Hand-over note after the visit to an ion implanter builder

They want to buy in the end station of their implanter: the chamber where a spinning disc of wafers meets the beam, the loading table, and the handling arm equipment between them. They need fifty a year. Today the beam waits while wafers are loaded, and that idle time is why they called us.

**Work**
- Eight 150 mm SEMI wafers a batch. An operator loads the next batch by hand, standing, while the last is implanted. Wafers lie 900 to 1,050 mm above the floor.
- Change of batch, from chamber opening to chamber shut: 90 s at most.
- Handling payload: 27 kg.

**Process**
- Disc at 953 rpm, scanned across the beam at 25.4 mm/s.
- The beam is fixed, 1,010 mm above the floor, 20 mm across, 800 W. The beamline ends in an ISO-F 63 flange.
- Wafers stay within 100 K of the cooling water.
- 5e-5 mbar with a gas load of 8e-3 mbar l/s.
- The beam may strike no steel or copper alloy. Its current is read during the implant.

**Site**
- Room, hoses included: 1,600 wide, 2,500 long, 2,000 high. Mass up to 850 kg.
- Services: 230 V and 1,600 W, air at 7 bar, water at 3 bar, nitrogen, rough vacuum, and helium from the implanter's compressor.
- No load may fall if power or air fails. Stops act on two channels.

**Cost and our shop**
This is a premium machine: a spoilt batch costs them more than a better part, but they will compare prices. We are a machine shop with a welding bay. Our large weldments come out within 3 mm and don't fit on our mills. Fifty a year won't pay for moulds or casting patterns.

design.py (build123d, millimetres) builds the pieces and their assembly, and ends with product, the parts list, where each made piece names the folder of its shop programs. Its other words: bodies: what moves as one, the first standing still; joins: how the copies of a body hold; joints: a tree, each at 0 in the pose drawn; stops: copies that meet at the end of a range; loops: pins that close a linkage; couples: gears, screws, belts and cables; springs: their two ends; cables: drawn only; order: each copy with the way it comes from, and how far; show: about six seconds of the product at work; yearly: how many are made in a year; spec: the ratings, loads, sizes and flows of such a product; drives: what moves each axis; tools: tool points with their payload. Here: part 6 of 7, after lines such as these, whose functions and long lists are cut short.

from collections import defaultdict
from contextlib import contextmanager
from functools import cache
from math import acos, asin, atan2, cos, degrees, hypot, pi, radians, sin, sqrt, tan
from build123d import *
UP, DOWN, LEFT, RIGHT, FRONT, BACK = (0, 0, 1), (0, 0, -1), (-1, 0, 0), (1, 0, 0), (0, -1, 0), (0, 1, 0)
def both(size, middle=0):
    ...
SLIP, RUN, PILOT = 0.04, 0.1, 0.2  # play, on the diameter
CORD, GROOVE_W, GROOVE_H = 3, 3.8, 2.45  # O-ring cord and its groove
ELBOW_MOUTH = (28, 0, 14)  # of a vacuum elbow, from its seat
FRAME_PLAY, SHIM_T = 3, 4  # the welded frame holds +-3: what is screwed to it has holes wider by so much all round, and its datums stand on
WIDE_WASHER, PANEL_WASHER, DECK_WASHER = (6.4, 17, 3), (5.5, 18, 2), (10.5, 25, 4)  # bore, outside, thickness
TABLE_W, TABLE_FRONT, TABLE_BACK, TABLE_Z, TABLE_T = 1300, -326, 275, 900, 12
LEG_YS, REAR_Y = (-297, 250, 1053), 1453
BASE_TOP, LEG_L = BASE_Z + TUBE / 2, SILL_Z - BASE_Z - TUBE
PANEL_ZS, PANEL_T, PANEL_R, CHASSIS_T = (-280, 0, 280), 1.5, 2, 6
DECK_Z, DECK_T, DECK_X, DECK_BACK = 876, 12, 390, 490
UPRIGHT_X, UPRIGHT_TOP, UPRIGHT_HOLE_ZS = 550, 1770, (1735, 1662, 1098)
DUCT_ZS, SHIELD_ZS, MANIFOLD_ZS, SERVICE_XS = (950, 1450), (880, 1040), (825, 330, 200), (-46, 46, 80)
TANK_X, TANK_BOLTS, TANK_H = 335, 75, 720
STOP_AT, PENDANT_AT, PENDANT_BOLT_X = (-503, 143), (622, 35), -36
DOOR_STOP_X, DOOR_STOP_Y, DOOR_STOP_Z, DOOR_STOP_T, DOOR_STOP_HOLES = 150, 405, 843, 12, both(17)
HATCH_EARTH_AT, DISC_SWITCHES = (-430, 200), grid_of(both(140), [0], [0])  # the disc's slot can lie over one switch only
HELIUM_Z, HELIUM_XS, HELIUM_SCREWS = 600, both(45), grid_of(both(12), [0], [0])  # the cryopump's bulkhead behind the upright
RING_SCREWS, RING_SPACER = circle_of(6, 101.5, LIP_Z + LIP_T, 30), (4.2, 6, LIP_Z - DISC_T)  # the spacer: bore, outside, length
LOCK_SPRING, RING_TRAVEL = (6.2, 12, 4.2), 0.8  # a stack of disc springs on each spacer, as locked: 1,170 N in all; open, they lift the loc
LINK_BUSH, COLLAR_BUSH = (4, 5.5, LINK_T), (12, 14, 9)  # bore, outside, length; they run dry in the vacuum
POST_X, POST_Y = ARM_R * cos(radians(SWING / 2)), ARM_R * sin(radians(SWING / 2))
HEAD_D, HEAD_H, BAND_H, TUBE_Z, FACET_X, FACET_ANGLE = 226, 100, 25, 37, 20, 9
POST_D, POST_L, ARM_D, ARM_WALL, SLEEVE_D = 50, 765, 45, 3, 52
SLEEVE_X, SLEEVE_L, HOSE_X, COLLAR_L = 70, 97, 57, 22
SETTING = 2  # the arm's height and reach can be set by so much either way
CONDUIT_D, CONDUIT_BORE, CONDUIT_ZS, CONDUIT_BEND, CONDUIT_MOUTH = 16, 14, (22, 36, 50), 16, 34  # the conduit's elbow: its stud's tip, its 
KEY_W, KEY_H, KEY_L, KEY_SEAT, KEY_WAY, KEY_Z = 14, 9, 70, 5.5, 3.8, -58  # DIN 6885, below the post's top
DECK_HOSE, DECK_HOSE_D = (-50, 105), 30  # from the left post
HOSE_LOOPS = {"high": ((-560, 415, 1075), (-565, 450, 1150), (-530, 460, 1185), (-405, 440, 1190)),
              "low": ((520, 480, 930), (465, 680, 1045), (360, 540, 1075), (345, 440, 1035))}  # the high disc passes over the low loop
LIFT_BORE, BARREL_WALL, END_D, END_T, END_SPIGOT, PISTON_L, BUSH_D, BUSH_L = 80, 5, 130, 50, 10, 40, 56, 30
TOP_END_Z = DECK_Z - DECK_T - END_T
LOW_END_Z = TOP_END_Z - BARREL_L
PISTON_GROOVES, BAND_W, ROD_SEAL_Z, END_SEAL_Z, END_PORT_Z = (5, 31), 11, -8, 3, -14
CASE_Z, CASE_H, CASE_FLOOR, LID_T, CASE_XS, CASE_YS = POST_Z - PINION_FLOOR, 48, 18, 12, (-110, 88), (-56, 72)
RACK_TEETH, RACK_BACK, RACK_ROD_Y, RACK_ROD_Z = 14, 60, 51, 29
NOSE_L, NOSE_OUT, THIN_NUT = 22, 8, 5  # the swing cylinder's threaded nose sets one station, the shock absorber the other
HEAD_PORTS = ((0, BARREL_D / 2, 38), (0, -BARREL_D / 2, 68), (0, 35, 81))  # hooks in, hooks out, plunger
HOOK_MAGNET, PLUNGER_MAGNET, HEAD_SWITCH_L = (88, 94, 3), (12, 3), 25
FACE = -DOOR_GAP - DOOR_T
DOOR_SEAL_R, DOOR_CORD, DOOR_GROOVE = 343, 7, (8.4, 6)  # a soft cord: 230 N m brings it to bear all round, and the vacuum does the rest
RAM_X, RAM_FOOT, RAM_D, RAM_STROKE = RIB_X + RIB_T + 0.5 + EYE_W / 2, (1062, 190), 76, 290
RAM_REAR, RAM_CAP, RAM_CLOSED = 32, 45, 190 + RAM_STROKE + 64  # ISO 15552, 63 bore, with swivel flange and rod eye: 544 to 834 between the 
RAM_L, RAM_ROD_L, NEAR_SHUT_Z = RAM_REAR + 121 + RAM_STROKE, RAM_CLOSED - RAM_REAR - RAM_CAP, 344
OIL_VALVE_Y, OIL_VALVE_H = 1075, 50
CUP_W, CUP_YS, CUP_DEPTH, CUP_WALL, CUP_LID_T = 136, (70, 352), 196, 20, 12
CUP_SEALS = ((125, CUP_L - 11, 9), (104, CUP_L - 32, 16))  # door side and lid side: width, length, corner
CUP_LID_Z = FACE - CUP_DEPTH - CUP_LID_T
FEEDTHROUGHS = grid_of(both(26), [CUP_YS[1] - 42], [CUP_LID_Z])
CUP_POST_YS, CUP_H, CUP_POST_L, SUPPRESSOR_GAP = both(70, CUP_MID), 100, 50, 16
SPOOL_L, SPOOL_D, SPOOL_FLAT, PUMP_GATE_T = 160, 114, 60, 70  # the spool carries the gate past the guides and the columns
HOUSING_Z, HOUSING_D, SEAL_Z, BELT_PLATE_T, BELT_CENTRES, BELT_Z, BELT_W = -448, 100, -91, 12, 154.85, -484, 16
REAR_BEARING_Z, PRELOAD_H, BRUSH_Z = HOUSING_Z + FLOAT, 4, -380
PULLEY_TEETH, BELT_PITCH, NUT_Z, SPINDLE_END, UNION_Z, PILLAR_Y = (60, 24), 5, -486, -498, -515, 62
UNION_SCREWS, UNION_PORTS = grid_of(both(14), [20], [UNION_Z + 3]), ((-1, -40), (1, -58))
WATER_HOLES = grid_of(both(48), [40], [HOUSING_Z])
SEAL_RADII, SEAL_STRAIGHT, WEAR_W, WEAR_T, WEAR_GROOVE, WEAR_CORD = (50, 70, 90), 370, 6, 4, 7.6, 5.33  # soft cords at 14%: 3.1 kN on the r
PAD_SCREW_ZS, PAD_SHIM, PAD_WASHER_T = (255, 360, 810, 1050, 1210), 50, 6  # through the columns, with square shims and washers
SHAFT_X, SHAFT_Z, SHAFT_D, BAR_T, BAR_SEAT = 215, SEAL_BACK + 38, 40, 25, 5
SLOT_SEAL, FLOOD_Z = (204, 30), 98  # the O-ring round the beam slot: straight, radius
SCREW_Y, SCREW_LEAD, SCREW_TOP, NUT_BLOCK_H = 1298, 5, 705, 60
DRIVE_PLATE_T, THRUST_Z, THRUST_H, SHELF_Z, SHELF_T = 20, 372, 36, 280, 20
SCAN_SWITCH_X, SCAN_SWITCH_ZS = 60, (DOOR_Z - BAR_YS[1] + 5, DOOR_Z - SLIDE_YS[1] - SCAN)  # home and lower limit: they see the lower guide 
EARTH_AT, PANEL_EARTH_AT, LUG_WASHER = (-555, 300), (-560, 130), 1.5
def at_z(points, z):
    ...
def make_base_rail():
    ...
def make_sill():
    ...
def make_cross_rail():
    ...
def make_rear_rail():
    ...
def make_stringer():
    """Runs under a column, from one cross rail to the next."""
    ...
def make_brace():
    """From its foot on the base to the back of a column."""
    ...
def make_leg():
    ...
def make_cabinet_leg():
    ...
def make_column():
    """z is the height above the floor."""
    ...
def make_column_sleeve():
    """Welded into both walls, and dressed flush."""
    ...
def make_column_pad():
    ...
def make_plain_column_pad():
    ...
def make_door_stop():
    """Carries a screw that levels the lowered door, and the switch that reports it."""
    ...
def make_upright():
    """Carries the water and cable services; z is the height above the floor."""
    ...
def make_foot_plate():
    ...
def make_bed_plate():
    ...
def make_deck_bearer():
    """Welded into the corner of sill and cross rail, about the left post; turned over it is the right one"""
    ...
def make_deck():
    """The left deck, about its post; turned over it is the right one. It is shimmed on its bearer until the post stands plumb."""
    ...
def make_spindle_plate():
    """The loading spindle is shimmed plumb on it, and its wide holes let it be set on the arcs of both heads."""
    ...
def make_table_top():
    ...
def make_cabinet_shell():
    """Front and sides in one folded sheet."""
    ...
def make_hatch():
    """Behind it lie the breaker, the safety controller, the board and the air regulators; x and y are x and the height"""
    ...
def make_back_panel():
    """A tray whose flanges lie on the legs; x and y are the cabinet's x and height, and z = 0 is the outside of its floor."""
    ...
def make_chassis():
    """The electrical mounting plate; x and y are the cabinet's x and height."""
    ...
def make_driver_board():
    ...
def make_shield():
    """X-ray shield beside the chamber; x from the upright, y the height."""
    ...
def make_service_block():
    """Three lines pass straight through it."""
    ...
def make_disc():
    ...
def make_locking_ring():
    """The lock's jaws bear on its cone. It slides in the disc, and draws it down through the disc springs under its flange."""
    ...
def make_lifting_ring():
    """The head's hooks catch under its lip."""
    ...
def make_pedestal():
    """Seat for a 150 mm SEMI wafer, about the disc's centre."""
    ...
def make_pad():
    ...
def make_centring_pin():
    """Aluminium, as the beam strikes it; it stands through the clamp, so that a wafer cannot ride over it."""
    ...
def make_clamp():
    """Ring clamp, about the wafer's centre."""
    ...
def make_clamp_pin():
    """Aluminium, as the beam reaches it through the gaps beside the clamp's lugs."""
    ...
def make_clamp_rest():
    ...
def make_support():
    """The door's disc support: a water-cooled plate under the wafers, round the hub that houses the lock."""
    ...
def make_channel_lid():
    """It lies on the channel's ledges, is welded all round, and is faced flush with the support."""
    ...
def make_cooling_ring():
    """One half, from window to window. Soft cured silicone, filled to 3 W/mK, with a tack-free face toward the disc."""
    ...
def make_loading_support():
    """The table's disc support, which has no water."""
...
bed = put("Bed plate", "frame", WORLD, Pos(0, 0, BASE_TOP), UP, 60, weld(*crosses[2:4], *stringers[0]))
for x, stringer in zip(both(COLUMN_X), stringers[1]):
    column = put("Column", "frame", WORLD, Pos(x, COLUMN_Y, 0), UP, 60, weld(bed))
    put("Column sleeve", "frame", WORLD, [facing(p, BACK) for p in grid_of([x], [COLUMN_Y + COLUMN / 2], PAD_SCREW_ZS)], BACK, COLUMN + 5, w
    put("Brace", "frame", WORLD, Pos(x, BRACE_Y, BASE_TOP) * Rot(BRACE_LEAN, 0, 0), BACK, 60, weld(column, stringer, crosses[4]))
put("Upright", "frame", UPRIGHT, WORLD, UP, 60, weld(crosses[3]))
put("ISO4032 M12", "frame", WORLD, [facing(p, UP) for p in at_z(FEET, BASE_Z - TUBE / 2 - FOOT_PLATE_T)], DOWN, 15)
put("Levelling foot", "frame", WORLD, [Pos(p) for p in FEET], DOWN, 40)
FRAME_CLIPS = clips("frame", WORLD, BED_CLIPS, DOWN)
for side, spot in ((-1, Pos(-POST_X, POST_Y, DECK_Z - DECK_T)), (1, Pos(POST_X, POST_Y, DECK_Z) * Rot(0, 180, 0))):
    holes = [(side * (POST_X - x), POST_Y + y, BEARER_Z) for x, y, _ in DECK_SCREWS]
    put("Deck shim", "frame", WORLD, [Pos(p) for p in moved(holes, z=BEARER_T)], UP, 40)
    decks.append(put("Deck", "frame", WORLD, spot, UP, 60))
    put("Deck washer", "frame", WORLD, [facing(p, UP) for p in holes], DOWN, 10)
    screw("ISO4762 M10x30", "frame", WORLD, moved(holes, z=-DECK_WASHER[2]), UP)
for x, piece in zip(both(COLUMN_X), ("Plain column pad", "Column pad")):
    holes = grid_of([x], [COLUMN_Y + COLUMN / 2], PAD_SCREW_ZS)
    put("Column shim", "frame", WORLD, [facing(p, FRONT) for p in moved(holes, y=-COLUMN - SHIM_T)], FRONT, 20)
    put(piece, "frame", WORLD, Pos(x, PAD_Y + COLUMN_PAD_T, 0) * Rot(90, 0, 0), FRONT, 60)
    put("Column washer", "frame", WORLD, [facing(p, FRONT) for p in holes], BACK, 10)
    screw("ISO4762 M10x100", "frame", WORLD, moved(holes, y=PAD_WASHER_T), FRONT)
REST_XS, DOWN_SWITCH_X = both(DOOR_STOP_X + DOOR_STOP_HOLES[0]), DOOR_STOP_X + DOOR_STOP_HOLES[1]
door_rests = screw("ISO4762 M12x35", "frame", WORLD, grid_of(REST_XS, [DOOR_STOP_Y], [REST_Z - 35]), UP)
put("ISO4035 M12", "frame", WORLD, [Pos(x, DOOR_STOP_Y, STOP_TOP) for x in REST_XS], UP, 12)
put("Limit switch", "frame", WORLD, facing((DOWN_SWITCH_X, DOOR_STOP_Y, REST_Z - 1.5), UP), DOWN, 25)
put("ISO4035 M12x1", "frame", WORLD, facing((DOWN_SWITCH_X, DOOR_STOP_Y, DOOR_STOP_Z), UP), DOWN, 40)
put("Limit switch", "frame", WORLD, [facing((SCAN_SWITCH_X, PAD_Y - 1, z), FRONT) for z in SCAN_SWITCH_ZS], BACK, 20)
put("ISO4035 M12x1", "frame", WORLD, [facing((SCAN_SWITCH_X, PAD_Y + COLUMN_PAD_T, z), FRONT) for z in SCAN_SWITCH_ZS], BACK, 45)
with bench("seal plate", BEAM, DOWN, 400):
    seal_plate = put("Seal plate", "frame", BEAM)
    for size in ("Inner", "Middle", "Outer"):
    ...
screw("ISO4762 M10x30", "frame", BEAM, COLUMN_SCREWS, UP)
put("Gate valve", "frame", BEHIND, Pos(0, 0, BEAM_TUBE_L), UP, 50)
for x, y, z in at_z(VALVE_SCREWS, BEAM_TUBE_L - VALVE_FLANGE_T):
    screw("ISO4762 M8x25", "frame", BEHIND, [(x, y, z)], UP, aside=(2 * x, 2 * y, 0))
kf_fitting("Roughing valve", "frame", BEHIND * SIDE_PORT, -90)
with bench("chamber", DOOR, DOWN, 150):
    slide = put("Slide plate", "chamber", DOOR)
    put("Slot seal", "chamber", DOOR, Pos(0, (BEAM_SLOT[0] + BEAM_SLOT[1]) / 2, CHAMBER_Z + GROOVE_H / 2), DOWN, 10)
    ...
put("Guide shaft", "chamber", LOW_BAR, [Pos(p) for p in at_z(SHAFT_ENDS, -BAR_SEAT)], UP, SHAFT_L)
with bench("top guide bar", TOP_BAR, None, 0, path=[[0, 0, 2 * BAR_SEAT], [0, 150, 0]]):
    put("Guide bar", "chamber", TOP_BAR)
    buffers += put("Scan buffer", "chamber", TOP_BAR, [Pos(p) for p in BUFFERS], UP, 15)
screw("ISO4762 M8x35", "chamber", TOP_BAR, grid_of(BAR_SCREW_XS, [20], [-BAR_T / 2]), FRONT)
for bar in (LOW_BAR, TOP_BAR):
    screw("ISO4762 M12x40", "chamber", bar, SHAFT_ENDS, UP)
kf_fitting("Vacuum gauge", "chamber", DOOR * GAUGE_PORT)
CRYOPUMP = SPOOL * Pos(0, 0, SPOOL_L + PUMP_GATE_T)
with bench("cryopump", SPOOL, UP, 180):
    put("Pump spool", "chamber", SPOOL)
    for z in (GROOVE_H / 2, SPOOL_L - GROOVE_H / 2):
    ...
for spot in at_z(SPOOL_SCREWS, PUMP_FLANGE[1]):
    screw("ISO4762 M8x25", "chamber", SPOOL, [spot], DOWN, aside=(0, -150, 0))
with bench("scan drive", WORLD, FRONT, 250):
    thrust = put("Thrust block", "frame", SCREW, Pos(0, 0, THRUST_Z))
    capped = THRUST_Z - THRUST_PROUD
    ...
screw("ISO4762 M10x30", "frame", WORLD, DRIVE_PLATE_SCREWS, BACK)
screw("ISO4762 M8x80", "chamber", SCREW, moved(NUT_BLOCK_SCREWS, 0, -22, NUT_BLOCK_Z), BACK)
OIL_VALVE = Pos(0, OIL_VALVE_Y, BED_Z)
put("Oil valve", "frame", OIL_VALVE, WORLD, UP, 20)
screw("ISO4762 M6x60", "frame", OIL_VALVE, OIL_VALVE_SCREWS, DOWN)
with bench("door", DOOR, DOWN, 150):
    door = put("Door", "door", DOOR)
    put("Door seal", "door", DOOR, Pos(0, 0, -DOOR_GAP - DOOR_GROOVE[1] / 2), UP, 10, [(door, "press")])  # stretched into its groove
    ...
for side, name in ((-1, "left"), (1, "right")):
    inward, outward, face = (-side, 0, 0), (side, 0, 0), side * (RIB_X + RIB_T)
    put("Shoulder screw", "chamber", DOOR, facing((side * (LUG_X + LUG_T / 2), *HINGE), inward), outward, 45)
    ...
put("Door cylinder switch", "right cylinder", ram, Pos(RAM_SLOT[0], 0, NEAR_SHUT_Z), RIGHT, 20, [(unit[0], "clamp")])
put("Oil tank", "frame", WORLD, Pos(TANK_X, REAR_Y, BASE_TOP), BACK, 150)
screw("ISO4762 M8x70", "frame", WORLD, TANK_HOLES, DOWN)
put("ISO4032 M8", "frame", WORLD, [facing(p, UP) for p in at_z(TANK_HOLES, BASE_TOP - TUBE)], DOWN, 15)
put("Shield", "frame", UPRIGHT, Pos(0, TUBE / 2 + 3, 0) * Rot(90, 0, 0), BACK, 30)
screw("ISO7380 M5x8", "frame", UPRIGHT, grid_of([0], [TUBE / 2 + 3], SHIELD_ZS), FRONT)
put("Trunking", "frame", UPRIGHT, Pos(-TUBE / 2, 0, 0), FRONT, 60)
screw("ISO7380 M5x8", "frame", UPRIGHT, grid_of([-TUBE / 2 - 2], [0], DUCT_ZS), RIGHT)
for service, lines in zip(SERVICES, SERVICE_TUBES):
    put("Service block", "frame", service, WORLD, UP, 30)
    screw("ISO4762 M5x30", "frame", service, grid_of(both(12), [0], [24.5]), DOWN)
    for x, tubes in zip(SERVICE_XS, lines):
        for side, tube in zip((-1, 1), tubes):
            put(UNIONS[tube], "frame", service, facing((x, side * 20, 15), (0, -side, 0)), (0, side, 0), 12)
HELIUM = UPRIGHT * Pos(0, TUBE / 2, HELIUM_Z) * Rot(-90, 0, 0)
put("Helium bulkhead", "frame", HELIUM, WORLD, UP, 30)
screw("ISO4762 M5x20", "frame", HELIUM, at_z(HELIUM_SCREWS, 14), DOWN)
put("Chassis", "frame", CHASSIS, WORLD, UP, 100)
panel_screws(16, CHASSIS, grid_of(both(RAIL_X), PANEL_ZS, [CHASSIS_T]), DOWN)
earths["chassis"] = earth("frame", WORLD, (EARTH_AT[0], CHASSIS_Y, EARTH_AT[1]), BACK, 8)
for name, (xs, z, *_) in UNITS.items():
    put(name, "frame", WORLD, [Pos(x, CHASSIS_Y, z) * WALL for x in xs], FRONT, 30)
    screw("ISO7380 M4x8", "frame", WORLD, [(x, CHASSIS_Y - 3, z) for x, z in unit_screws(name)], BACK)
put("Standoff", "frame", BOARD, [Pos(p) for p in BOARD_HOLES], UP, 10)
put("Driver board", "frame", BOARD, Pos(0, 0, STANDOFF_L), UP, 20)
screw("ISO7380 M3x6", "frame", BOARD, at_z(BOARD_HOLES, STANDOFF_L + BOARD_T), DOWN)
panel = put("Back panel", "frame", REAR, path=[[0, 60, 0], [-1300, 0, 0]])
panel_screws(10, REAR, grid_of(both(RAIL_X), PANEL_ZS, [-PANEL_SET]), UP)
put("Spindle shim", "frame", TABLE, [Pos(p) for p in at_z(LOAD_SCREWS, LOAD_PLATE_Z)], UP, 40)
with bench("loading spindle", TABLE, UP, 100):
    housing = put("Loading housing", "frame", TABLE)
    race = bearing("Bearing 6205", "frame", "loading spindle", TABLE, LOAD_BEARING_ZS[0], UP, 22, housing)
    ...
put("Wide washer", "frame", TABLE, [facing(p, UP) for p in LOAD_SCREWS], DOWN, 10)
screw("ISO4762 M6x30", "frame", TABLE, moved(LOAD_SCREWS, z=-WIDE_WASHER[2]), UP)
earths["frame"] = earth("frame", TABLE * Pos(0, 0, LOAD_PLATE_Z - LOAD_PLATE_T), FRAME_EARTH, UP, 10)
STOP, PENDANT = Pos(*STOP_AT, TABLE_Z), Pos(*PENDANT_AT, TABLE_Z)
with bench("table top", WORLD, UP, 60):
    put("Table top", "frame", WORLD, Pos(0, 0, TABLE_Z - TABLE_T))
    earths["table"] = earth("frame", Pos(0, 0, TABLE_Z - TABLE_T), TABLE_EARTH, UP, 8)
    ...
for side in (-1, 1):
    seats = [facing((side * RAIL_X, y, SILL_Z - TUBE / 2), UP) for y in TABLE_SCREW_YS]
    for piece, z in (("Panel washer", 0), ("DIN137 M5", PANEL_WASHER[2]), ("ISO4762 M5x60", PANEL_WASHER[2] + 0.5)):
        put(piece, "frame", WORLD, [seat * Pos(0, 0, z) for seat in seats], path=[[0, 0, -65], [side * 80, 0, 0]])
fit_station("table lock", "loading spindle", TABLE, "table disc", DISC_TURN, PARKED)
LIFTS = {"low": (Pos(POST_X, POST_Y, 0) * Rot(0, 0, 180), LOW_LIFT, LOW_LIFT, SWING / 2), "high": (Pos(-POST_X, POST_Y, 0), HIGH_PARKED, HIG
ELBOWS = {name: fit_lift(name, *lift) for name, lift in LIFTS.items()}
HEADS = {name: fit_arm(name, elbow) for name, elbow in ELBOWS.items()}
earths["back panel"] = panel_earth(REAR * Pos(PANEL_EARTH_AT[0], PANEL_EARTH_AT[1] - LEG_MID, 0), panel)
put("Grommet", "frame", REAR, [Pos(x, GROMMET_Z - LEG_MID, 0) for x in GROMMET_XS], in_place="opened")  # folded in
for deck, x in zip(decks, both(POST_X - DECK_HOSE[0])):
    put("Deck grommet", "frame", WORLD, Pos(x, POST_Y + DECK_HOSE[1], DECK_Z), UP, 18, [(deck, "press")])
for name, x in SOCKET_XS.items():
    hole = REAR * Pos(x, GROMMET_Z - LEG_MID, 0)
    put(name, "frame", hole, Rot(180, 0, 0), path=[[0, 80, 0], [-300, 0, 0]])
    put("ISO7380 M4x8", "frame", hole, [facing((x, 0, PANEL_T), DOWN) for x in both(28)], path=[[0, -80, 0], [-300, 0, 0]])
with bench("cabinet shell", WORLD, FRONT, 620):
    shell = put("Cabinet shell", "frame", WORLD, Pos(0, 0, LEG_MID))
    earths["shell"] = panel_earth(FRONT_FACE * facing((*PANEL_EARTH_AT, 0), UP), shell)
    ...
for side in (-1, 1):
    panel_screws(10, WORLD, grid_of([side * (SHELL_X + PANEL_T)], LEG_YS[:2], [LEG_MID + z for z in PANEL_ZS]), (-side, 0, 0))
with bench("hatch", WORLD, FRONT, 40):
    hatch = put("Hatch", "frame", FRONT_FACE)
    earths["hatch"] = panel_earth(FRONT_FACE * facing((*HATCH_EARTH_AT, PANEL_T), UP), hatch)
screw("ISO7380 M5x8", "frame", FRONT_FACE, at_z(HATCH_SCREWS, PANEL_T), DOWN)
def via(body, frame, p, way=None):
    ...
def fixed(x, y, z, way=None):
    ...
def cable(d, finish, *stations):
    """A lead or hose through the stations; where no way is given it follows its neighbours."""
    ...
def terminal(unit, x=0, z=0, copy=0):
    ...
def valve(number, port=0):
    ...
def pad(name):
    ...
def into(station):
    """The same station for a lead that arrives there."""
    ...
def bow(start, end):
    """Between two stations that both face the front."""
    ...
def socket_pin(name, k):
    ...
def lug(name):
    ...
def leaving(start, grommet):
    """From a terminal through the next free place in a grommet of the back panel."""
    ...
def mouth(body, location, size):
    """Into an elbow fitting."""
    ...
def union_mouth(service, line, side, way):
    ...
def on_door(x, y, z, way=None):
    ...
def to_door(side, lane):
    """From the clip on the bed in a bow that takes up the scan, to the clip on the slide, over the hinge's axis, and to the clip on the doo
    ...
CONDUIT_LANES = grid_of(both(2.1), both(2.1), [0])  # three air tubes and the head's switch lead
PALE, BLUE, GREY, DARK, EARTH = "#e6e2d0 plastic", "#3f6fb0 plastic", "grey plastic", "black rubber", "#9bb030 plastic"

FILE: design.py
# 230 V 16 A: mains inlet -> main switch -> circuit breaker -> power supply (1.5 A), and -> two safety contactors in series -> servo amplifier and stepper driver.
# Earth: inlet -> its screw on the chassis -> earth bar -> frame, table top, three panels, chamber and door; each motor's cable has its earth core.
# Beam current: bare clamps and disc -> locking ring -> jaws -> keeper and its screws -> spindle -> earthing brush -> the door's earth.
# 24 V 10 A: power supply -> driver board (3 A fuse) -> switches, gauge and safety controller, which feeds the board's two coil rails (63 mA a coil).
# Safety controller, on two channels each and by their own cables: both stop buttons, the booth's door contact and the chamber's door switch; also the reset button, the contactors'
# mirror contacts, the pressure switch and the spin motor's voltage. It copies "door shut" to the board for the sequencer. Reset and the second stop are in the cabinet's front, outside the booth.
# RUN rail (beam gate, pump gate, roughing valve, scan pressure), scan torque, contactors and oil stop valve: live while both stops are released and the booth or the chamber's door is shut.
# EXCHANGE rail (21 coils: arms, park pins, heads, door, vent): live only with the stops released, the booth shut and reset, and the disc at a standstill. So wafers are changed during an implant.
# Below 5.8 bar of air the pressure switch acts as a stop, until it is reset; a lowered door would sink from 5.4 bar.
# A stop at once takes the torque off the scan (the stepper driver's safe torque off) and shuts the oil stop valve, which holds the door, and the lifts' check valves;
# the amplifier brakes the disc (15 s), and after 17 s the contactors drop.
# Spin motor: 120 V, 12 A peak from the servo amplifier in 3 x 2.5 mm2; its tachometer goes back there. It brakes on the amplifier's resistor.
# Scan stepper: 6 A a phase from the stepper driver in 5 x 1.5 mm2; the lead screw locks itself, and the count of steps is checked on the home switch.
# Lift, swing, park pin, hook, plunger, disc, door, scan and gate switches, the gauge's set points, and start and hold: inputs of the driver board, which passes them through the signal socket
# to the sequencer's rack. No arm lifts before its hooks and plunger report, and the scan waits for both park pins. Door and spin wait until, with the head lifted off, the gap sensor
# finds the disc drawn down by its lock. The table's two disc switches are in parallel.
# Index sensor: by its own lead to the signal socket. The lock grips a disc at any angle; the spindle then creeps once round, the gap sensor finding the disc's slot and the index sensor
# the support's windows. If they lie over 2 degrees apart, the arm lifts the disc while the spindle turns a window under the slot. The beam gate waits until they agree.
# This creep, at 5 rpm, lies under the standstill monitor's threshold, and does not wait for the gap sensor.
# Cryopump: helium and the cold head's supply come from the implanter's compressor, through the bulkhead on the upright.
# Faraday cup, suppressor (-1 kV) and electron source (12 V 5 A): screened leads to the signal socket.
# Air 7 bar: service block -> valve manifold, and from its inlet -> pressure switch. Valves 1 to 8: hooks and plunger (3.4 bar), lift (5 bar) and swing of each arm; 9 beam gate; 13 roughing valve; 14 and 15 park pins; 16 pump gate.
# Valve 10 puts 7 bar on the oil tank to raise the door, or vents it; 11 puts 3.3 bar on it to bear the scan's weight; 12 puts 1 bar on the cylinders' upper ends to start the door, else vents them.
# Oil: tank -> oil valve -> both cylinders; the cylinder's switch slows the last 5 degrees to 5 deg/s. Water, 4 l/min: service block -> rotary union and back. Nitrogen: service block -> vent valve.
MAIN_POLES = [via("frame", places["Main switch block"][0], (0, y, -PANEL_T - 60), UP) for y in both(15)]
cable(10, DARK, socket_pin("Mains inlet", 0), fixed(-535, -30, 380), MAIN_POLES[0])
cable(10, DARK, into(MAIN_POLES[1]), fixed(-490, -50, 490), into(terminal("Circuit breaker", 0, 25)))
cable(8, DARK, *bow(terminal("Circuit breaker", -24, -25), terminal("Power supply", -24, -70)))
cable(10, DARK, *bow(terminal("Circuit breaker", 24, -25), terminal("Safety contactor", -12, -25)))
cable(10, DARK, *bow(terminal("Safety contactor", -12, 25), terminal("Safety contactor", 12, -25, 1)))
cable(4, EARTH, socket_pin("Mains inlet", 2), fixed(-545, 160, 220), lug("chassis"))
for k, (name, bend) in enumerate((("chassis", (-540, 130, 380)), ("shell", (-540, -130, 200)), ("hatch", (-440, -130, 260)), ("table", (-320, -130, 740)), ("frame", (-130, -130, 720)))):
    cable(4, EARTH, terminal("Earth bar", 24 * k - 84), fixed(*bend), lug(name))
cable(4, EARTH, terminal("Earth bar", 36), fixed(-500, 60, 280), fixed(-545, 190, 140, BACK), lug("back panel"))
cable(4, EARTH, *leaving(terminal("Earth bar", 60), 1), *to_door(-1, 0)[:4], lug("chamber"))
cable(4, EARTH, *leaving(terminal("Earth bar", 84), 1), *to_door(-1, 1), lug("door"))
cable(3, EARTH, via("door", places["Earthing brush"][0], (0, 0, 26), UP), on_door(-60, 105, -350), on_door(-140, 105, -200), lug("door"))
for name in ("sequencer inputs", "sequencer outputs"):
    cable(8, GREY, *bow(socket_pin("Signal socket", 0), pad(name)))
cable(6, DARK, *bow(socket_pin("Signal socket", 1), terminal("Safety controller", -36, -25)))
for k, unit in enumerate(("Servo amplifier", "Stepper driver")):
    cable(8, DARK, *bow(terminal("Safety contactor", 12 - 24 * k, 25, 1), terminal(unit, -36, 60)))
    cable(5, GREY, *bow(pad("drives"), terminal(unit, 36, -60)))
    cable(5, DARK, *bow(terminal("Safety controller", 24 * k - 12, 25), terminal("Safety contactor", 12 - 24 * k, 0, k)))
cable(5, DARK, *bow(terminal("Safety controller", 36, 25), terminal("Servo amplifier", -48, -60)))
cable(5, DARK, *bow(terminal("Safety controller", 12, 0), terminal("Stepper driver", -36, -60)))
cable(4, GREY, *bow(terminal("Safety controller", 36, -25), terminal("Pressure switch", 0, 12)))
cable(4, BLUE, *bow(terminal("Valve manifold", 180, 24), terminal("Pressure switch", 0, -12)))
for k, name in enumerate(("Stop contacts", "Reset contact")):
    cable(6 - 2 * k, GREY, terminal("Safety controller", -36 + 24 * k, 0), fixed(200, -100 - 10 * k, 560), via("frame", places[name][0], (0, 0, -PANEL_T - 45), UP))
cable(6, "#b03030 plastic", *bow(terminal("Power supply", 24, -70), pad("supply")))
cable(6, DARK, *bow(terminal("Safety controller", 36, 0), pad("safety")))
cable(8, GREY, *bow(pad("valves"), terminal("Valve manifold", -180, 24)))
cable(6, GREY, *leaving(terminal("Safety controller", -36, 25), 0), fixed(-420, 470, 160), fixed(-630, 470, 200), fixed(-680, 340, 560), fixed(-675, 200, 850, UP), fixed(-625, STOP_AT[1] + 8, TABLE_Z + 20),
      via("frame", STOP, (-66, 0, 16), RIGHT))
START_LEAD = [fixed(PENDANT_AT[0] + PENDANT_BOLT_X, PENDANT_AT[1], TABLE_Z + z, UP) for z in (-90, 30)]
cable(4, GREY, pad("table"), fixed(200, -30, 560), *START_LEAD)
for switch, (x, _, _) in zip(places["Limit switch"][3:], DISC_SWITCHES):
    cable(4, GREY, pad("table"), fixed(x / 2, 20, 560), via("frame", switch, (0, 0, 52), DOWN))

for index, (name, (unit, lifted, lift, _)) in enumerate(LIFTS.items()):
    side, grommet, first = 1 - 2 * index, 3 - 3 * index, 5 - 4 * index
    arm, carriage, elbow, head = f"{name} arm", f"{name} carriage", ELBOWS[name], HEADS[name][0]
    deck_x, deck_y = side * (POST_X - DECK_HOSE[0]), POST_Y + DECK_HOSE[1]
    fitting, (tip, _, axis) = places["Conduit elbow"][index], CONDUIT_ZS

    def conduit(dx=0, dy=0):
        """From the deck to the mouth of the elbow on the arm."""
        return [fixed(deck_x + dx, deck_y + dy, DECK_Z + 3, UP), *[via(carriage, WORLD, (x + dx, y + dy, z)) for x, y, z in HOSE_LOOPS[name]], via(arm, fitting, (dx, CONDUIT_MOUTH, axis + dy), FRONT)]

    cable(CONDUIT_D, PALE, *conduit())
    starts, ends = [valve(first + k // 2, 1 - 2 * (k % 2)) for k in range(3)] + [pad("head switches")], []
    for k, port in enumerate(HEAD_PORTS):
        hand = 1 if port[1] > 0 else -1
        round_barrel = [(-58, 46 * hand, (38, 54, 70)[k]), (-36, 66 * hand, port[2])] if k < 2 else [(-69, 8, 58), (-57, 24, 76), (-36, 41, port[2])]
        ends.append([*[via(arm, head, p) for p in round_barrel], mouth(arm, places["Tube elbow M5"][3 * index + k], 9)])
    splice = via(arm, head, (45, -75, 62), RIGHT)
    ends.append([via(arm, head, (-66, -42, 36)), via(arm, head, (-25, -80, 45)), splice])
    for start, end, (dx, dy, _), lane, finish in zip(starts, ends, CONDUIT_LANES, (6, -6, 2, -2), (BLUE, BLUE, BLUE, GREY)):
        cable(4, finish, *leaving(start, grommet), fixed(side * 400, deck_y + 30 + dy, 200), fixed(deck_x + dx, deck_y + dy, 420, UP), *conduit(dx, dy),
              via(arm, fitting, (dx, CONDUIT_BEND, axis + dy), FRONT), *[via(arm, fitting, (dx, -dy, z), DOWN) for z in (axis - CONDUIT_BEND, tip)],
              via(arm, elbow, (HOSE_X + 28, lane, 0), RIGHT), via(arm, head, (-92, lane, TUBE_Z), RIGHT), *end)
    for k, bends in enumerate((((88, -25, 62), (91, 25, 56), (86, 44, 52)), ((70, -66, 52), (83, -54, 42)), ((72, -50, 66), (72, -14, 72), (58, -1, 79)))):
        cable(3, GREY, splice, *[via(arm, head, p) for p in bends], via(arm, places["Head switch"][3 * index + k], (0, 0, HEAD_SWITCH_L), DOWN))
    speed_valves = places["Speed valve"][2 * index : 2 * index + 2]
    for k, z in enumerate((TOP_END_Z, LOW_END_Z)):
        cable(6, BLUE, *leaving(valve(first + 2, 1 - 2 * k), grommet), fixed(side * 300, 470, 250), fixed(side * 340, 480, z - 120, UP), mouth("frame", speed_valves[k], 18))
        # each check valve is opened by the pressure in the other one's hose
        cable(4, BLUE, via("frame", speed_valves[k], (0, 0, 27), UP), via("frame", unit, (150 + 6 * k, 0, (TOP_END_Z + LOW_END_Z) / 2)), via("frame", speed_valves[1 - k], (18, 0, 26), DOWN))
        barrel = unit * Pos(CASE_XS[1] + NOSE_OUT + (12, 122)[k], RACK_ROD_Y, CASE_Z + lifted + RACK_ROD_Z)
        cable(6, BLUE, *leaving(valve(first + 3, 1 - 2 * k), grommet), fixed(side * 230, 520, 190), fixed(side * 210, 560 + 10 * k, 420, UP), via(carriage, barrel, (0, 0, 23), DOWN))
    for k, switch in enumerate(places["Swing switch"][3 * index : 3 * index + 3]):
        cable(4, GREY, *leaving(pad(f"{name} switches"), grommet), fixed(side * 220, 500, 190), fixed(side * 200, 540 + 6 * k, 420, UP), via(carriage, switch, (33, 0, 5), LEFT))
    for k, (finish, start) in enumerate(((BLUE, valve(14 + index)), (GREY, pad(f"{name} switches")))):
        cable(4, finish, *leaving(start, 2 - index), fixed(side * 200, 440 + 6 * k, 130), fixed(side * 340, 440 + 6 * k, 170),
              via(carriage, places["Park cylinder"][index], (12, 0, -12 - 22 * k), LEFT))
    for switch in places["Lift switch"][2 * index : 2 + 3 * index]:
        cable(4, GREY, *leaving(pad(f"{name} switches"), grommet), fixed(side * 210, 420, 230), fixed(side * 200, 350, 540, UP), via("frame", switch, (11, 0, 0), LEFT))

cable(10, DARK, *leaving(terminal("Servo amplifier", 0, -60), 2), *to_door(1, 0), on_door(175, 60, -120), on_door(120, -120, -170), on_door(55, -BELT_CENTRES, -230, LEFT))
cable(4, "#d8b820 plastic", *leaving(terminal("Servo amplifier", -24, -60), 1), *to_door(-1, 2), on_door(-160, 90, -200), on_door(-95, 20, -400), on_door(-90, -110, -260),
      on_door(-38, -BELT_CENTRES, -165, RIGHT))
for k, (x, y, z) in enumerate(FEEDTHROUGHS):
    cable(5, DARK, *leaving(socket_pin("Signal socket", 2 + k), 1), *to_door(-1, 3 + k), on_door(-180, 120 - 10 * k, -150), on_door(-120, 190, -300 - 10 * k),
          on_door(x - 20, y - 30, z - 65), on_door(x, y, z - 18, UP))
INDEX_SENSOR, GAP_SENSOR = (via("door", places[sensor][0], (0, 0, 22), DOWN) for sensor in ("Index sensor", "Gap sensor"))
cable(4, GREY, *leaving(socket_pin("Signal socket", 1), 1), *to_door(-1, 7), on_door(-190, 40, -95), on_door(-156, -40, -120), INDEX_SENSOR)
cable(4, GREY, *leaving(pad("door switches"), 1), *to_door(-1, 6), on_door(-185, 40, -90), on_door(-150, -40, -120), on_door(-90, -70, -110), on_door(0, -110, -100),
      on_door(130, -80, -100), on_door(225, -40, -115), GAP_SENSOR)
SUPPRESSOR_PIN, CUP_PIN = at_z(FEEDTHROUGHS, CUP_LID_Z + 18)
cable(1.5, "copper", on_door(*CUP_PIN, UP), on_door(*CUP_PIN[:2], FACE - CUP_DEPTH + CUP_POST_L, UP))
cable(1.5, "copper", on_door(*SUPPRESSOR_PIN, UP), on_door(-41, SUPPRESSOR_PIN[1], FACE - CUP_DEPTH + 40, UP), on_door(-41, SUPPRESSOR_PIN[1], FACE - SUPPRESSOR_GAP - 4, UP))
for k, ((side, z), (x, y, _)) in enumerate(zip(UNION_PORTS, WATER_HOLES)):
    over_spindle = [on_door(110, -70, -80), on_door(0, -100, -85)] if side < 0 else []
    cable(8, PALE, union_mouth(0, k, -1, -1), fixed(440 + 30 * k, 1360, 520), fixed(300, 1325 - 10 * k, 420 - 15 * k, LEFT), *to_door(1, 1 + k)[3:],
          on_door(170 - 10 * k, 50, -85), *over_spindle, on_door(side * 108, -18, -85), on_door(side * 75, 10, -200), on_door(x, y, HOUSING_Z + 60, DOWN), on_door(x, y, HOUSING_Z - 45, DOWN),
          on_door(side * 53, 22, UNION_Z + z + 8), on_door(side * 32, 0, UNION_Z + z, (-side, 0, 0)))
    cable(12, DARK, union_mouth(0, k, 1, 1), fixed(UPRIGHT_X + SERVICE_XS[k] - 20, 1370, 930), fixed(UPRIGHT_X + SERVICE_XS[k] - 30, 1330, 700, DOWN),
          fixed(UPRIGHT_X + SERVICE_XS[k], 1360, 330), union_mouth(2, k, 1, -1))
    behind_column = [fixed(-25, 1440, 1165), fixed(-70, 1515, 1110), fixed(-190, 1520, 1095), fixed(-340, 1460, 1075)]  # under the way of the pump's gate
    line = [*behind_column, fixed(-310, 1440, 800), fixed(-280, 1480, 400), fixed(-170, 1535, 350)] if k else [fixed(-30, 1440, 640)]
    cable(12, DARK, via("frame", places["Tube elbow M10"][k], ELBOW_MOUTH, RIGHT), *line, fixed(0, 1535, 350 + 120 * (1 - k)), fixed(420, 1540, 470),
          fixed(UPRIGHT_X + SERVICE_XS[k] - 40 * (1 - k), 1400 + 110 * k, 470), union_mouth(1, k, 1, -1))
cable(8, "white plastic", via("chamber", places["Vent valve"][0], ELBOW_MOUTH, RIGHT), via("chamber", WORLD, (426, 1350, 1633), RIGHT), fixed(659, 1350, 1550), fixed(746, 1350, 1413),
      fixed(677, 1350, 1252), fixed(600, 1370, 1060), union_mouth(0, 2, 1, -1))
cable(12, DARK, union_mouth(0, 2, -1, -1), fixed(660, 1380, 500), fixed(665, 1390, 330), union_mouth(2, 2, 1, -1))
cable(10, BLUE, *leaving(terminal("Valve manifold", 180, -24), 2), fixed(300, 900, 140), fixed(560, 1280, 400), fixed(610, 1370, 450), union_mouth(1, 2, 1, -1))
cable(10, DARK, *leaving(terminal("Stepper driver", 0, -60), 2), fixed(20, 900, 200), fixed(0, OIL_VALVE_Y, 245, BACK), fixed(0, SCREW_Y - 55, SHELF_Z - 60, BACK))
cable(4, GREY, *leaving(pad("door switches"), 3), fixed(DOWN_SWITCH_X, DOOR_STOP_Y, 450, UP), via("frame", places["Limit switch"][0], (0, 0, 52), DOWN))
for switch, z in zip(places["Limit switch"][1:3], SCAN_SWITCH_ZS):
    cable(4, GREY, *leaving(pad("door switches"), 2), fixed(230, 1000, 135), fixed(220, 1500, 200), fixed(65, 1530, z - 100), via("frame", switch, (0, 0, 52), DOWN))
cable(4, GREY, *leaving(pad("door switches"), 2), fixed(170, 950, 150), fixed(190, 1010, 330, UP), via("right cylinder", places["Door cylinder switch"][0], (5, 0, 5), LEFT))
UP_THE_CHAMBER = [via("chamber", WORLD, (-230, 1335, 880)), via("chamber", WORLD, (-300, 1365, 1000), UP), via("chamber", WORLD, (-255, 1354, 1480)), via("chamber", WORLD, (-190, 1352, 1610)),
                  via("chamber", WORLD, (-100, 1352, 1660))]
cable(5, DARK, *leaving(terminal("Safety controller", -12, -25), 1), *to_door(-1, 5)[:4], *UP_THE_CHAMBER, via("chamber", WORLD, (-25, 1340, 1705)),
      via("chamber", places["Door switch"][0], (0, 0, 16), DOWN))
cable(4, DARK, *leaving(pad("vent"), 1), *to_door(-1, 6)[:4], *UP_THE_CHAMBER, via("chamber", WORLD, (0, 1400, 1672)), via("chamber", WORLD, (120, 1430, 1615)),
      via("chamber", places["Vent valve"][0], (0, 0, 54), DOWN))
BEHIND_LEFT, BEHIND_RIGHT = ([fixed(side * 250, 1000, 135), fixed(side * 250, 1560, 220)] for side in (-1, 1))
cable(5, GREY, *leaving(socket_pin("Signal socket", 4), 1), *BEHIND_LEFT, fixed(-200, 1545, 720), via("frame", places["Electron source"][0], (0, 0, 52), DOWN))
PUMP_GATE = "chamber", places["Pump gate"][0]
for k, (d, finish, start, *end) in enumerate(((6, BLUE, valve(16), via(*PUMP_GATE, (0, -325, PUMP_GATE_T / 2 + 28), DOWN)),
                                              (4, GREY, pad("vacuum switches"), via(*PUMP_GATE, (0, -290, PUMP_GATE_T / 2 + 28), DOWN)),
                                              (5, GREY, pad("vacuum switches"), via("chamber", WORLD, (-215, 1590, 1590)), via("chamber", places["Vacuum gauge"][0], (0, 0, 140), DOWN)))):
    cable(d, finish, *leaving(start, 2), *BEHIND_LEFT, fixed(-225 - 7 * k, 1600, 750, UP), via("chamber", WORLD, (-245 - 7 * k, 1800, 1080)), via("chamber", WORLD, (-235 - 7 * k, 1660, 1350)), *end)
for k, (d, x) in enumerate(((16, HELIUM_XS[0]), (8, 0), (16, HELIUM_XS[1]))):  # they hang in a loop that takes up the scan
    cable(d, "steel" if x else DARK, via("frame", HELIUM, (x, 45, 26), BACK), fixed(440 + 20 * k, 1650, 400), via("chamber", WORLD, (270 + 20 * k, 1830, 1000), UP),
          via("chamber", WORLD, (230 + 20 * k, 1847, 1500 + 15 * k)), via("chamber", CRYOPUMP, (130, 22 - 22 * k, 275), LEFT))
for d, finish, start, y in ((6, BLUE, valve(9), -270), (4, GREY, pad("vacuum switches"), -230)):
    cable(d, finish, *leaving(start, 1), *BEHIND_LEFT, fixed(-130, 1690, 1000, UP), via("frame", places["Gate valve"][0], (-28, y, 47), RIGHT))
cable(6, BLUE, *leaving(valve(13), 2), *BEHIND_RIGHT, fixed(310, 1550, 900, UP), via("frame", places["Roughing valve"][0], (0, 0, 175), DOWN))
for number in (10, 11):
    cable(8, BLUE, *leaving(valve(number), 2), fixed(320, 1000, 140), fixed(330, 1340, 400, UP), fixed(325, 1370, 860), fixed(TANK_X - 315 + 30 * number, REAR_Y, BASE_TOP + TANK_H, DOWN))
cable(16, DARK, fixed(TANK_X, REAR_Y - 58, BASE_TOP + 30, FRONT), fixed(270, 1240, 135), fixed(110, 1205, 135), via("frame", OIL_VALVE, (0, 45, 18), FRONT))

for k, (name, side, start) in enumerate((("left", -1, terminal("Safety controller", 12, -25)), ("right", 1, pad("slow door")))):
    ram = f"{name} cylinder", places["Door cylinder"][k]
    cable(5, DARK, *leaving(start, 1 + k), fixed(side * 40, 900, 160), via("frame", OIL_VALVE, (side * 19, -17, OIL_VALVE_H + 30), BACK))
    cable(12, DARK, via("frame", OIL_VALVE, (side * 25, 45, 30), BACK), fixed(side * 68, 1180, 195), via(*ram, (0, RAM_D / 2, RAM_REAR + 23), FRONT))
    cable(6, BLUE, *leaving(valve(12), 3 * k), fixed(side * (RAM_X + 60), 980, 150), fixed(side * (RAM_X + 60), 1120, 330, UP), via(*ram, (0, RAM_D / 2, RAM_L - 23), FRONT))

if __name__ == "__main__":
    assembly = Compound(children=[
        *[at * make_base_rail() for at in places["Base rail"]],  # Base rail
        *[at * make_cross_rail() for at in places["Cross rail"]],  # Cross rail
        *[at * make_rear_rail() for at in places["Rear rail"]],  # Rear rail
        *[at * make_stringer() for at in places["Stringer"]],  # Stringer
        *[at * make_foot_plate() for at in places["Foot plate"]],  # Foot plate
        *[at * make_cabinet_leg() for at in places["Cabinet leg"]],  # Cabinet leg
        *[at * make_leg() for at in places["Leg"]],  # Leg
        *[at * make_sill() for at in places["Sill"]],  # Sill
        *[at * make_spindle_plate() for at in places["Spindle plate"]],  # Spindle plate
        *[at * make_deck_bearer() for at in places["Deck bearer"]],  # Deck bearer
        *[at * make_deck() for at in places["Deck"]],  # Deck
        *[at * ring(11, 28, SHIM_T, 0) for at in places["Deck shim"]],  # Deck shim
        *[at * ring(*DECK_WASHER, 0) for at in places["Deck washer"]],  # Deck washer
        *[at * make_door_stop() for at in places["Door stop"]],  # Door stop
        *[at * make_bed_plate() for at in places["Bed plate"]],  # Bed plate
        *[at * make_column() for at in places["Column"]],  # Column
        *[at * make_column_sleeve() for at in places["Column sleeve"]],  # Column sleeve
        *[at * make_column_pad() for at in places["Column pad"]],  # Column pad
        *[at * make_plain_column_pad() for at in places["Plain column pad"]],  # Plain column pad
        *[at * square_plate(SHIM_T, slotted=True) for at in places["Column shim"]],  # Column shim
        *[at * square_plate(PAD_WASHER_T) for at in places["Column washer"]],  # Column washer
        *[at * make_brace() for at in places["Brace"]],  # Brace
        *[at * make_upright() for at in places["Upright"]],  # Upright
        *[at * make_levelling_foot() for at in places["Levelling foot"]],  # Levelling foot
        *[at * make_cable_clip() for at in places["Cable clip"]],  # Cable clip
        *[at * make_limit_switch() for at in places["Limit switch"]],  # Limit switch
        *[at * make_seal_plate() for at in places["Seal plate"]],  # Seal plate
        *[at * slide_cord(SEAL_RADII[0]) for at in places["Inner seal cord"]],  # Inner seal cord
        *[at * make_inner_wear_ring() for at in places["Inner wear ring"]],  # Inner wear ring
        *[at * slide_cord(SEAL_RADII[1]) for at in places["Middle seal cord"]],  # Middle seal cord
        *[at * make_middle_wear_ring() for at in places["Middle wear ring"]],  # Middle wear ring
        *[at * slide_cord(SEAL_RADII[2]) for at in places["Outer seal cord"]],  # Outer seal cord
        *[at * make_outer_wear_ring() for at in places["Outer wear ring"]],  # Outer wear ring
        *[at * make_bearing_strip() for at in places["Bearing strip"]],  # Bearing strip
        *[at * make_aperture() for at in places["Beam aperture"]],  # Beam aperture
        *[at * make_bearing_block() for at in places["Bearing block"]],  # Bearing block
        *[at * ring(SHAFT_D + 0.02, 60, 80, 0.5) for at in places["Linear bearing"]],  # Linear bearing
        *[at * make_beam_tube() for at in places["Beam tube"]],  # Beam tube
        *[at * make_electron_source() for at in places["Electron source"]],  # Electron source
        *[at * vacuum_elbow(12) for at in places["Tube elbow M10"]],  # Tube elbow M10
        *[at * make_gate_valve() for at in places["Gate valve"]],  # Gate valve
        *[at * make_roughing_valve() for at in places["Roughing valve"]],  # Roughing valve
        *[at * make_vacuum_gauge() for at in places["Vacuum gauge"]],  # Vacuum gauge
        *[at * make_centring_ring() for at in places["Centring ring"]],  # Centring ring
        *[at * make_bulkhead_clamp() for at in places["Bulkhead clamp"]],  # Bulkhead clamp
        *[at * make_pump_spool() for at in places["Pump spool"]],  # Pump spool
        *[at * make_pump_gate() for at in places["Pump gate"]],  # Pump gate
        *[at * make_cryopump() for at in places["Cryopump"]],  # Cryopump
        *[at * make_helium_bulkhead() for at in places["Helium bulkhead"]],  # Helium bulkhead
        *[at * make_slide_plate() for at in places["Slide plate"]],  # Slide plate
        *[at * laid_cord(2 * SLOT_SEAL[1], SLOT_SEAL[0] + 2 * SLOT_SEAL[1], SLOT_SEAL[1], CORD) for at in places["Slot seal"]],  # Slot seal
        *[at * make_chamber() for at in places["Chamber"]],  # Chamber
        *[at * make_hinge_lug() for at in places["Hinge lug"]],  # Hinge lug
        *[at * make_lug_shim() for at in places["Lug shim"]],  # Lug shim
        *[at * make_guide_bar() for at in places["Guide bar"]],  # Guide bar
        *[at * make_buffer_post() for at in places["Buffer post"]],  # Buffer post
        *[at * make_scan_buffer() for at in places["Scan buffer"]],  # Scan buffer
        *[at * make_vent_valve() for at in places["Vent valve"]],  # Vent valve
        *[at * make_switch_bracket() for at in places["Switch bracket"]],  # Switch bracket
        *[at * make_proximity_switch() for at in places["Door switch"]],  # Door switch
        *[at * make_barrel_nut() for at in places["Barrel nut"]],  # Barrel nut
        *[at * ring(5.3, 12, LUG_WASHER, 0) for at in places["Earth lug"]],  # Earth lug
        *[at * make_guide_shaft() for at in places["Guide shaft"]],  # Guide shaft
        *[at * make_thrust_block() for at in places["Thrust block"]],  # Thrust block
        *[at * bearing_ring(17, 40, 12, False) for at in places["Bearing 7203 outer ring"]],  # Bearing 7203 outer ring
        *[at * bearing_ring(17, 40, 12, True) for at in places["Bearing 7203 inner ring"]],  # Bearing 7203 inner ring
        *[at * make_thrust_cap() for at in places["Thrust cap"]],  # Thrust cap
        *[at * make_lead_screw() for at in places["Lead screw"]],  # Lead screw
        *[at * ring(17, 28, 10) for at in places["Lock nut KMK3"]],  # Lock nut KMK3
        *[at * make_coupling() for at in places["Coupling"]],  # Coupling
        *[at * make_drive_plate() for at in places["Drive plate"]],  # Drive plate
        *[at * make_motor_shelf() for at in places["Motor shelf"]],  # Motor shelf
        *[at * make_stepper() for at in places["Stepper"]],  # Stepper
        *[at * make_stepper_rotor() for at in places["Stepper rotor"]],  # Stepper rotor
        *[at * make_nut_block() for at in places["Nut block"]],  # Nut block
        *[at * make_lead_nut() for at in places["Lead nut"]],  # Lead nut
        *[at * make_door() for at in places["Door"]],  # Door
        *[at * stretched_cord(DOOR_SEAL_R - (DOOR_GROOVE[0] - DOOR_CORD) / 2 - 0.4, DOOR_CORD) for at in places["Door seal"]],  # Door seal
        *[at * make_port_cover() for at in places["Port cover"]],  # Port cover
        *[at * make_blanking_plug() for at in places["Blanking plug"]],  # Blanking plug
        *[at * make_index_sensor() for at in places["Index sensor"]],  # Index sensor
        *[at * make_gap_sensor() for at in places["Gap sensor"]],  # Gap sensor
        *[at * make_striker() for at in places["Striker"]],  # Striker
        *[at * make_left_hinge_arm() for at in places["Left hinge arm"]],  # Left hinge arm
        *[at * make_hinge_bush() for at in places["Hinge bush"]],  # Hinge bush
        *[at * make_right_hinge_arm() for at in places["Right hinge arm"]],  # Right hinge arm
        *[at * insulator(SUPPRESSOR_GAP) for at in places["Short insulator"]],  # Short insulator
        *[at * make_suppressor() for at in places["Suppressor"]],  # Suppressor
        *[at * make_faraday_housing() for at in places["Faraday housing"]],  # Faraday housing
        *[at * laid_cord(*CUP_SEALS[0], CORD) for at in places["Housing seal"]],  # Housing seal
        *[at * laid_cord(*CUP_SEALS[1], CORD) for at in places["Lid seal"]],  # Lid seal
        *[at * make_faraday_lid() for at in places["Faraday lid"]],  # Faraday lid
        *[at * insulator(CUP_POST_L) for at in places["Long insulator"]],  # Long insulator
        *[at * make_faraday_cup() for at in places["Faraday cup"]],  # Faraday cup
        *[at * standard("ISO4762 M4x12") for at in places["Cup screw M4x12"]],  # Cup screw M4x12
        *[at * make_feedthrough() for at in places["Feedthrough"]],  # Feedthrough
        *[at * make_spindle_housing() for at in places["Spindle housing"]],  # Spindle housing
        *[at * bearing_ring(35, 72, 17, False) for at in places["Bearing 7207 outer ring"]],  # Bearing 7207 outer ring
        *[at * bearing_ring(35, 72, 17, True) for at in places["Bearing 7207 inner ring"]],  # Bearing 7207 inner ring
        *[at * make_rotary_seal() for at in places["Rotary seal"]],  # Rotary seal
        *[at * make_seal_sleeve() for at in places["Seal sleeve"]],  # Seal sleeve
        *[at * ring(50, 61.5, PRELOAD_H) for at in places["Preload spring"]],  # Preload spring
        *[at * make_earthing_brush() for at in places["Earthing brush"]],  # Earthing brush
        *[at * make_spindle() for at in places["Spindle"]],  # Spindle
        *[at * make_support_base() for at in places["Support base"]],  # Support base
        *[at * bearing_ring(30, 62, 16, False) for at in places["Bearing 7206 outer ring"]],  # Bearing 7206 outer ring
        *[at * bearing_ring(30, 62, 16, True) for at in places["Bearing 7206 inner ring"]],  # Bearing 7206 inner ring
        *[at * parallel_key(8, 7, 25) for at in places["Pulley key"]],  # Pulley key
        *[at * make_belt_plate() for at in places["Belt plate"]],  # Belt plate
        *[at * make_spin_motor() for at in places["Spin motor"]],  # Spin motor
        *[at * make_spin_rotor() for at in places["Spin rotor"]],  # Spin rotor
        *[at * make_pillar() for at in places["Pillar"]],  # Pillar
        *[at * pulley(PULLEY_TEETH[1], 14.02, 26, 5) for at in places["Motor pulley"]],  # Motor pulley
        *[at * pulley(PULLEY_TEETH[0], 30.02, 40, REAR_BEARING_Z - NUT_Z - BELT_W - 4) for at in places["Spindle pulley"]],  # Spindle pulley
        *[at * ring(25, 38, 9) for at in places["Lock nut KMK5"]],  # Lock nut KMK5
        *[at * make_belt() for at in places["Belt"]],  # Belt
        *[at * make_union_body() for at in places["Union body"]],  # Union body
        *[at * make_union_rotor() for at in places["Union rotor"]],  # Union rotor
        *[at * make_water_tube() for at in places["Water tube"]],  # Water tube
        *[at * make_union_stay() for at in places["Union stay"]],  # Union stay
        *[at * make_belt_cover() for at in places["Belt cover"]],  # Belt cover
        *[at * make_support() for at in places["Support"]],  # Support
        *[at * make_channel_lid() for at in places["Channel lid"]],  # Channel lid
        *[at * make_cooling_ring() for at in places["Cooling ring"]],  # Cooling ring
        *[at * make_loading_support() for at in places["Loading support"]],  # Loading support
        *[at * make_loading_ring() for at in places["Loading ring"]],  # Loading ring
        *[at * make_disc_lifter() for at in places["Disc lifter"]],  # Disc lifter
        *[at * make_disc() for at in places["Disc"]],  # Disc
        *[at * ring(*RING_SPACER, 0) for at in places["Ring spacer"]],  # Ring spacer
        *[at * ring(*LOCK_SPRING, 0) for at in places["Lock spring"]],  # Lock spring
        *[at * make_locking_ring() for at in places["Locking ring"]],  # Locking ring
        *[at * make_clamp_rest() for at in places["Clamp rest"]],  # Clamp rest
        *[at * make_pedestal() for at in places["Pedestal"]],  # Pedestal
        *[at * make_pad() for at in places["Pad"]],  # Pad
        *[at * make_centring_pin() for at in places["Centring pin"]],  # Centring pin
        *[at * make_clamp() for at in places["Clamp"]],  # Clamp
        *[at * make_clamp_spring() for at in places["Clamp spring"]],  # Clamp spring
        *[at * make_clamp_pin() for at in places["Clamp pin"]],  # Clamp pin
        *[at * make_lock_collar() for at in places["Lock collar"]],  # Lock collar
        *[at * dry_bush(*COLLAR_BUSH) for at in places["Collar bush"]],  # Collar bush
        *[at * make_link() for at in places["Link"]],  # Link
        *[at * dry_bush(*LINK_BUSH) for at in places["Link bush"]],  # Link bush
        *[at * make_jaw() for at in places["Jaw"]],  # Jaw
        *[at * make_jaw_spring() for at in places["Jaw spring"]],  # Jaw spring
        *[at * make_keeper() for at in places["Keeper"]],  # Keeper
        *[at * make_lifting_ring() for at in places["Lifting ring"]],  # Lifting ring
        *[at * shoulder_screw(20) for at in places["Shoulder screw"]],  # Shoulder screw
        *[at * shoulder_screw(25) for at in places["Long shoulder screw"]],  # Long shoulder screw
        *[at * make_cylinder_foot() for at in places["Cylinder foot"]],  # Cylinder foot
        *[at * make_ram() for at in places["Door cylinder"]],  # Door cylinder
        *[at * make_ram_rod() for at in places["Door rod"]],  # Door rod
        *[at * make_slot_switch() for at in places["Door cylinder switch"]],  # Door cylinder switch
        *[at * make_oil_valve() for at in places["Oil valve"]],  # Oil valve
        *[at * make_oil_tank() for at in places["Oil tank"]],  # Oil tank
        *[at * make_shield() for at in places["Shield"]],  # Shield
        *[at * make_duct() for at in places["Trunking"]],  # Trunking
        *[at * make_service_block() for at in places["Service block"]],  # Service block
        *[at * tube_union(12) for at in places["Tube union"]],  # Tube union
        *[at * tube_union(10) for at in places["Tube union 10"]],  # Tube union 10
        *[at * tube_union(8) for at in places["Tube union 8"]],  # Tube union 8
        *[at * make_chassis() for at in places["Chassis"]],  # Chassis

        *[at * electrical_unit("Circuit breaker") for at in places["Circuit breaker"]],  # Circuit breaker
        *[at * electrical_unit("Safety controller") for at in places["Safety controller"]],  # Safety controller
        *[at * electrical_unit("Earth bar") for at in places["Earth bar"]],  # Earth bar
        *[at * electrical_unit("Pressure switch") for at in places["Pressure switch"]],  # Pressure switch
        *[at * electrical_unit("Power supply") for at in places["Power supply"]],  # Power supply
        *[at * electrical_unit("Safety contactor") for at in places["Safety contactor"]],  # Safety contactor
        *[at * electrical_unit("Servo amplifier") for at in places["Servo amplifier"]],  # Servo amplifier
        *[at * electrical_unit("Stepper driver") for at in places["Stepper driver"]],  # Stepper driver
        *[at * electrical_unit("Valve manifold") for at in places["Valve manifold"]],  # Valve manifold
        *[at * make_standoff() for at in places["Standoff"]],  # Standoff
        *[at * make_driver_board() for at in places["Driver board"]],  # Driver board
        *[at * make_loading_housing() for at in places["Loading housing"]],  # Loading housing
        *[at * bearing_ring(25, 52, 15, False) for at in places["Bearing 6205 outer ring"]],  # Bearing 6205 outer ring
        *[at * bearing_ring(25, 52, 15, True) for at in places["Bearing 6205 inner ring"]],  # Bearing 6205 inner ring
        *[at * make_loading_shaft() for at in places["Loading shaft"]],  # Loading shaft
        *[at * make_bearing_spacer() for at in places["Bearing spacer"]],  # Bearing spacer
        *[at * ring(*WIDE_WASHER, 0) for at in places["Wide washer"]],  # Wide washer
        *[at * ring(6.4, 18, SHIM_T, 0) for at in places["Spindle shim"]],  # Spindle shim
        *[at * ring(*PANEL_WASHER, 0) for at in places["Panel washer"]],  # Panel washer
        *[at * make_end_washer() for at in places["End washer"]],  # End washer
        *[at * make_table_top() for at in places["Table top"]],  # Table top
        *[at * make_stop_base() for at in places["Stop base"]],  # Stop base
        *[at * make_stop_lid() for at in places["Stop lid"]],  # Stop lid
        *[at * make_mushroom() for at in places["Stop mushroom"]],  # Stop mushroom
        *[at * make_start_station() for at in places["Start station"]],  # Start station
        *[at * make_start_button() for at in places["Start button"]],  # Start button
        *[at * make_post() for at in places["Post"]],  # Post
        *[at * make_low_piston() for at in places["Low piston"]],  # Low piston
        *[at * ring(LIFT_BORE - 2 * GROOVE_H, LIFT_BORE - 0.1, BAND_W - 0.2, 0) for at in places["Magnet band"]],  # Magnet band
        *[at * make_lift_barrel() for at in places["Lift barrel"]],  # Lift barrel
        *[at * make_rod_switch() for at in places["Lift switch"]],  # Lift switch
        *[at * make_cylinder_end() for at in places["Cylinder end"]],  # Cylinder end
        *[at * make_post_bush() for at in places["Post bush"]],  # Post bush
        *[at * make_thrust_washer() for at in places["Thrust washer"]],  # Thrust washer
        *[at * elbow_fitting(10, 8, 18) for at in places["Speed valve"]],  # Speed valve
        *[at * make_guide_bracket() for at in places["Guide bracket"]],  # Guide bracket
        *[at * make_guide_rod() for at in places["Guide rod"]],  # Guide rod
        *[at * ring(POST_D, 60, 5) for at in places["Wiper"]],  # Wiper
        *[at * make_wiper_flange() for at in places["Wiper flange"]],  # Wiper flange
        *[at * make_swing_case() for at in places["Swing case"]],  # Swing case
        *[at * make_pinion_bush() for at in places["Pinion bush"]],  # Pinion bush
        *[at * make_guide_bush() for at in places["Guide bush"]],  # Guide bush
        *[at * make_pinion() for at in places["Pinion"]],  # Pinion
        *[at * make_rack() for at in places["Rack"]],  # Rack
        *[at * make_high_rack() for at in places["High rack"]],  # High rack
        *[at * make_park_cylinder() for at in places["Park cylinder"]],  # Park cylinder
        *[at * make_park_pin() for at in places["Park pin"]],  # Park pin
        *[at * make_swing_cylinder() for at in places["Swing cylinder"]],  # Swing cylinder
        *[at * make_swing_rod() for at in places["Swing rod"]],  # Swing rod
        *[at * make_swing_switch() for at in places["Swing switch"]],  # Swing switch
        *[at * make_shock_absorber() for at in places["Shock absorber"]],  # Shock absorber
        *[at * make_swing_lid() for at in places["Swing lid"]],  # Swing lid
        *[at * parallel_key(KEY_W, KEY_H, KEY_L) for at in places["Post key"]],  # Post key
        *[at * ring(35, 45, SETTING, 0) for at in places["Height shim"]],  # Height shim
        *[at * make_high_piston() for at in places["High piston"]],  # High piston
        *[at * make_head_base() for at in places["Head base"]],  # Head base
        *[at * make_hook_barrel() for at in places["Hook barrel"]],  # Hook barrel
        *[at * make_hook_piston() for at in places["Hook piston"]],  # Hook piston
        *[at * ring(HOOK_MAGNET[0] + RUN, *HOOK_MAGNET[1:]) for at in places["Ring magnet"]],  # Ring magnet
        *[at * make_head_switch() for at in places["Head switch"]],  # Head switch
        *[at * make_plunger_barrel() for at in places["Plunger barrel"]],  # Plunger barrel
        *[at * make_plunger_spring() for at in places["Plunger spring"]],  # Plunger spring
        *[at * make_plunger() for at in places["Plunger"]],  # Plunger
        *[at * make_plunger_lid() for at in places["Plunger lid"]],  # Plunger lid
        *[at * elbow_fitting(5, 4, 9) for at in places["Tube elbow M5"]],  # Tube elbow M5
        *[at * make_hook_ring() for at in places["Hook ring"]],  # Hook ring
        *[at * make_hook() for at in places["Hook"]],  # Hook
        *[at * make_pin_keeper() for at in places["Pin keeper"]],  # Pin keeper
        *[at * make_release_foot() for at in places["Release foot"]],  # Release foot
        *[at * make_arm_shoe() for at in places["Arm shoe"]],  # Arm shoe
        *[at * make_head_cover() for at in places["Head cover"]],  # Head cover
        *[at * make_arm_tube() for at in places["Arm tube"]],  # Arm tube
        *[at * make_arm_sleeve() for at in places["Arm sleeve"]],  # Arm sleeve
        *[at * make_reach_collar() for at in places["Reach collar"]],  # Reach collar
        *[at * make_elbow() for at in places["Elbow"]],  # Elbow
        *[at * make_conduit_elbow() for at in places["Conduit elbow"]],  # Conduit elbow
        *[at * make_elbow_cap() for at in places["Elbow cap"]],  # Elbow cap
        *[at * make_back_panel() for at in places["Back panel"]],  # Back panel
        *[at * make_grommet() for at in places["Grommet"]],  # Grommet
        *[at * make_deck_grommet() for at in places["Deck grommet"]],  # Deck grommet
        *[at * panel_connector() for at in places["Mains inlet"]],  # Mains inlet
        *[at * panel_connector() for at in places["Signal socket"]],  # Signal socket
        *[at * make_cabinet_shell() for at in places["Cabinet shell"]],  # Cabinet shell
        *[at * make_main_switch() for at in places["Main switch"]],  # Main switch
        *[at * make_switch_block() for at in places["Main switch block"]],  # Main switch block
        *[at * panel_button(40, 32) for at in places["Front stop button"]],  # Front stop button
        *[at * make_contact_block() for at in places["Stop contacts"]],  # Stop contacts
        *[at * panel_button(28, 14) for at in places["Reset button"]],  # Reset button
        *[at * make_contact_block() for at in places["Reset contact"]],  # Reset contact
        *[at * make_hatch() for at in places["Hatch"]],  # Hatch
        *[at * standard("ISO7380 M3x6 stainless") for at in places["Button screw M3x6"]],  # Button screw M3x6
        *[at * standard("ISO7380 M4x10 stainless") for at in places["Button screw M4x10"]],  # Button screw M4x10
        *[at * standard("ISO7380 M4x16 stainless") for at in places["Button screw M4x16"]],  # Button screw M4x16
        *[at * standard("ISO7380 M4x8 stainless") for at in places["Button screw M4x8"]],  # Button screw M4x8
        *[at * standard("ISO7380 M5x10 stainless") for at in places["Button screw M5x10"]],  # Button screw M5x10
        *[at * standard("ISO7380 M5x16 stainless") for at in places["Button screw M5x16"]],  # Button screw M5x16
        *[at * standard("ISO7380 M5x8 stainless") for at in places["Button screw M5x8"]],  # Button screw M5x8
        *[at * standard("ISO7380 M6x12 stainless") for at in places["Button screw M6x12"]],  # Button screw M6x12
        *[at * standard("ISO7380 M6x20 stainless") for at in places["Button screw M6x20"]],  # Button screw M6x20
        *[at * standard("ISO4762 M10x100 stainless with locking patch") for at in places["Cap screw M10x100"]],  # Cap screw M10x100
        *[at * standard("ISO4762 M10x25 stainless with locking patch") for at in places["Cap screw M10x25"]],  # Cap screw M10x25
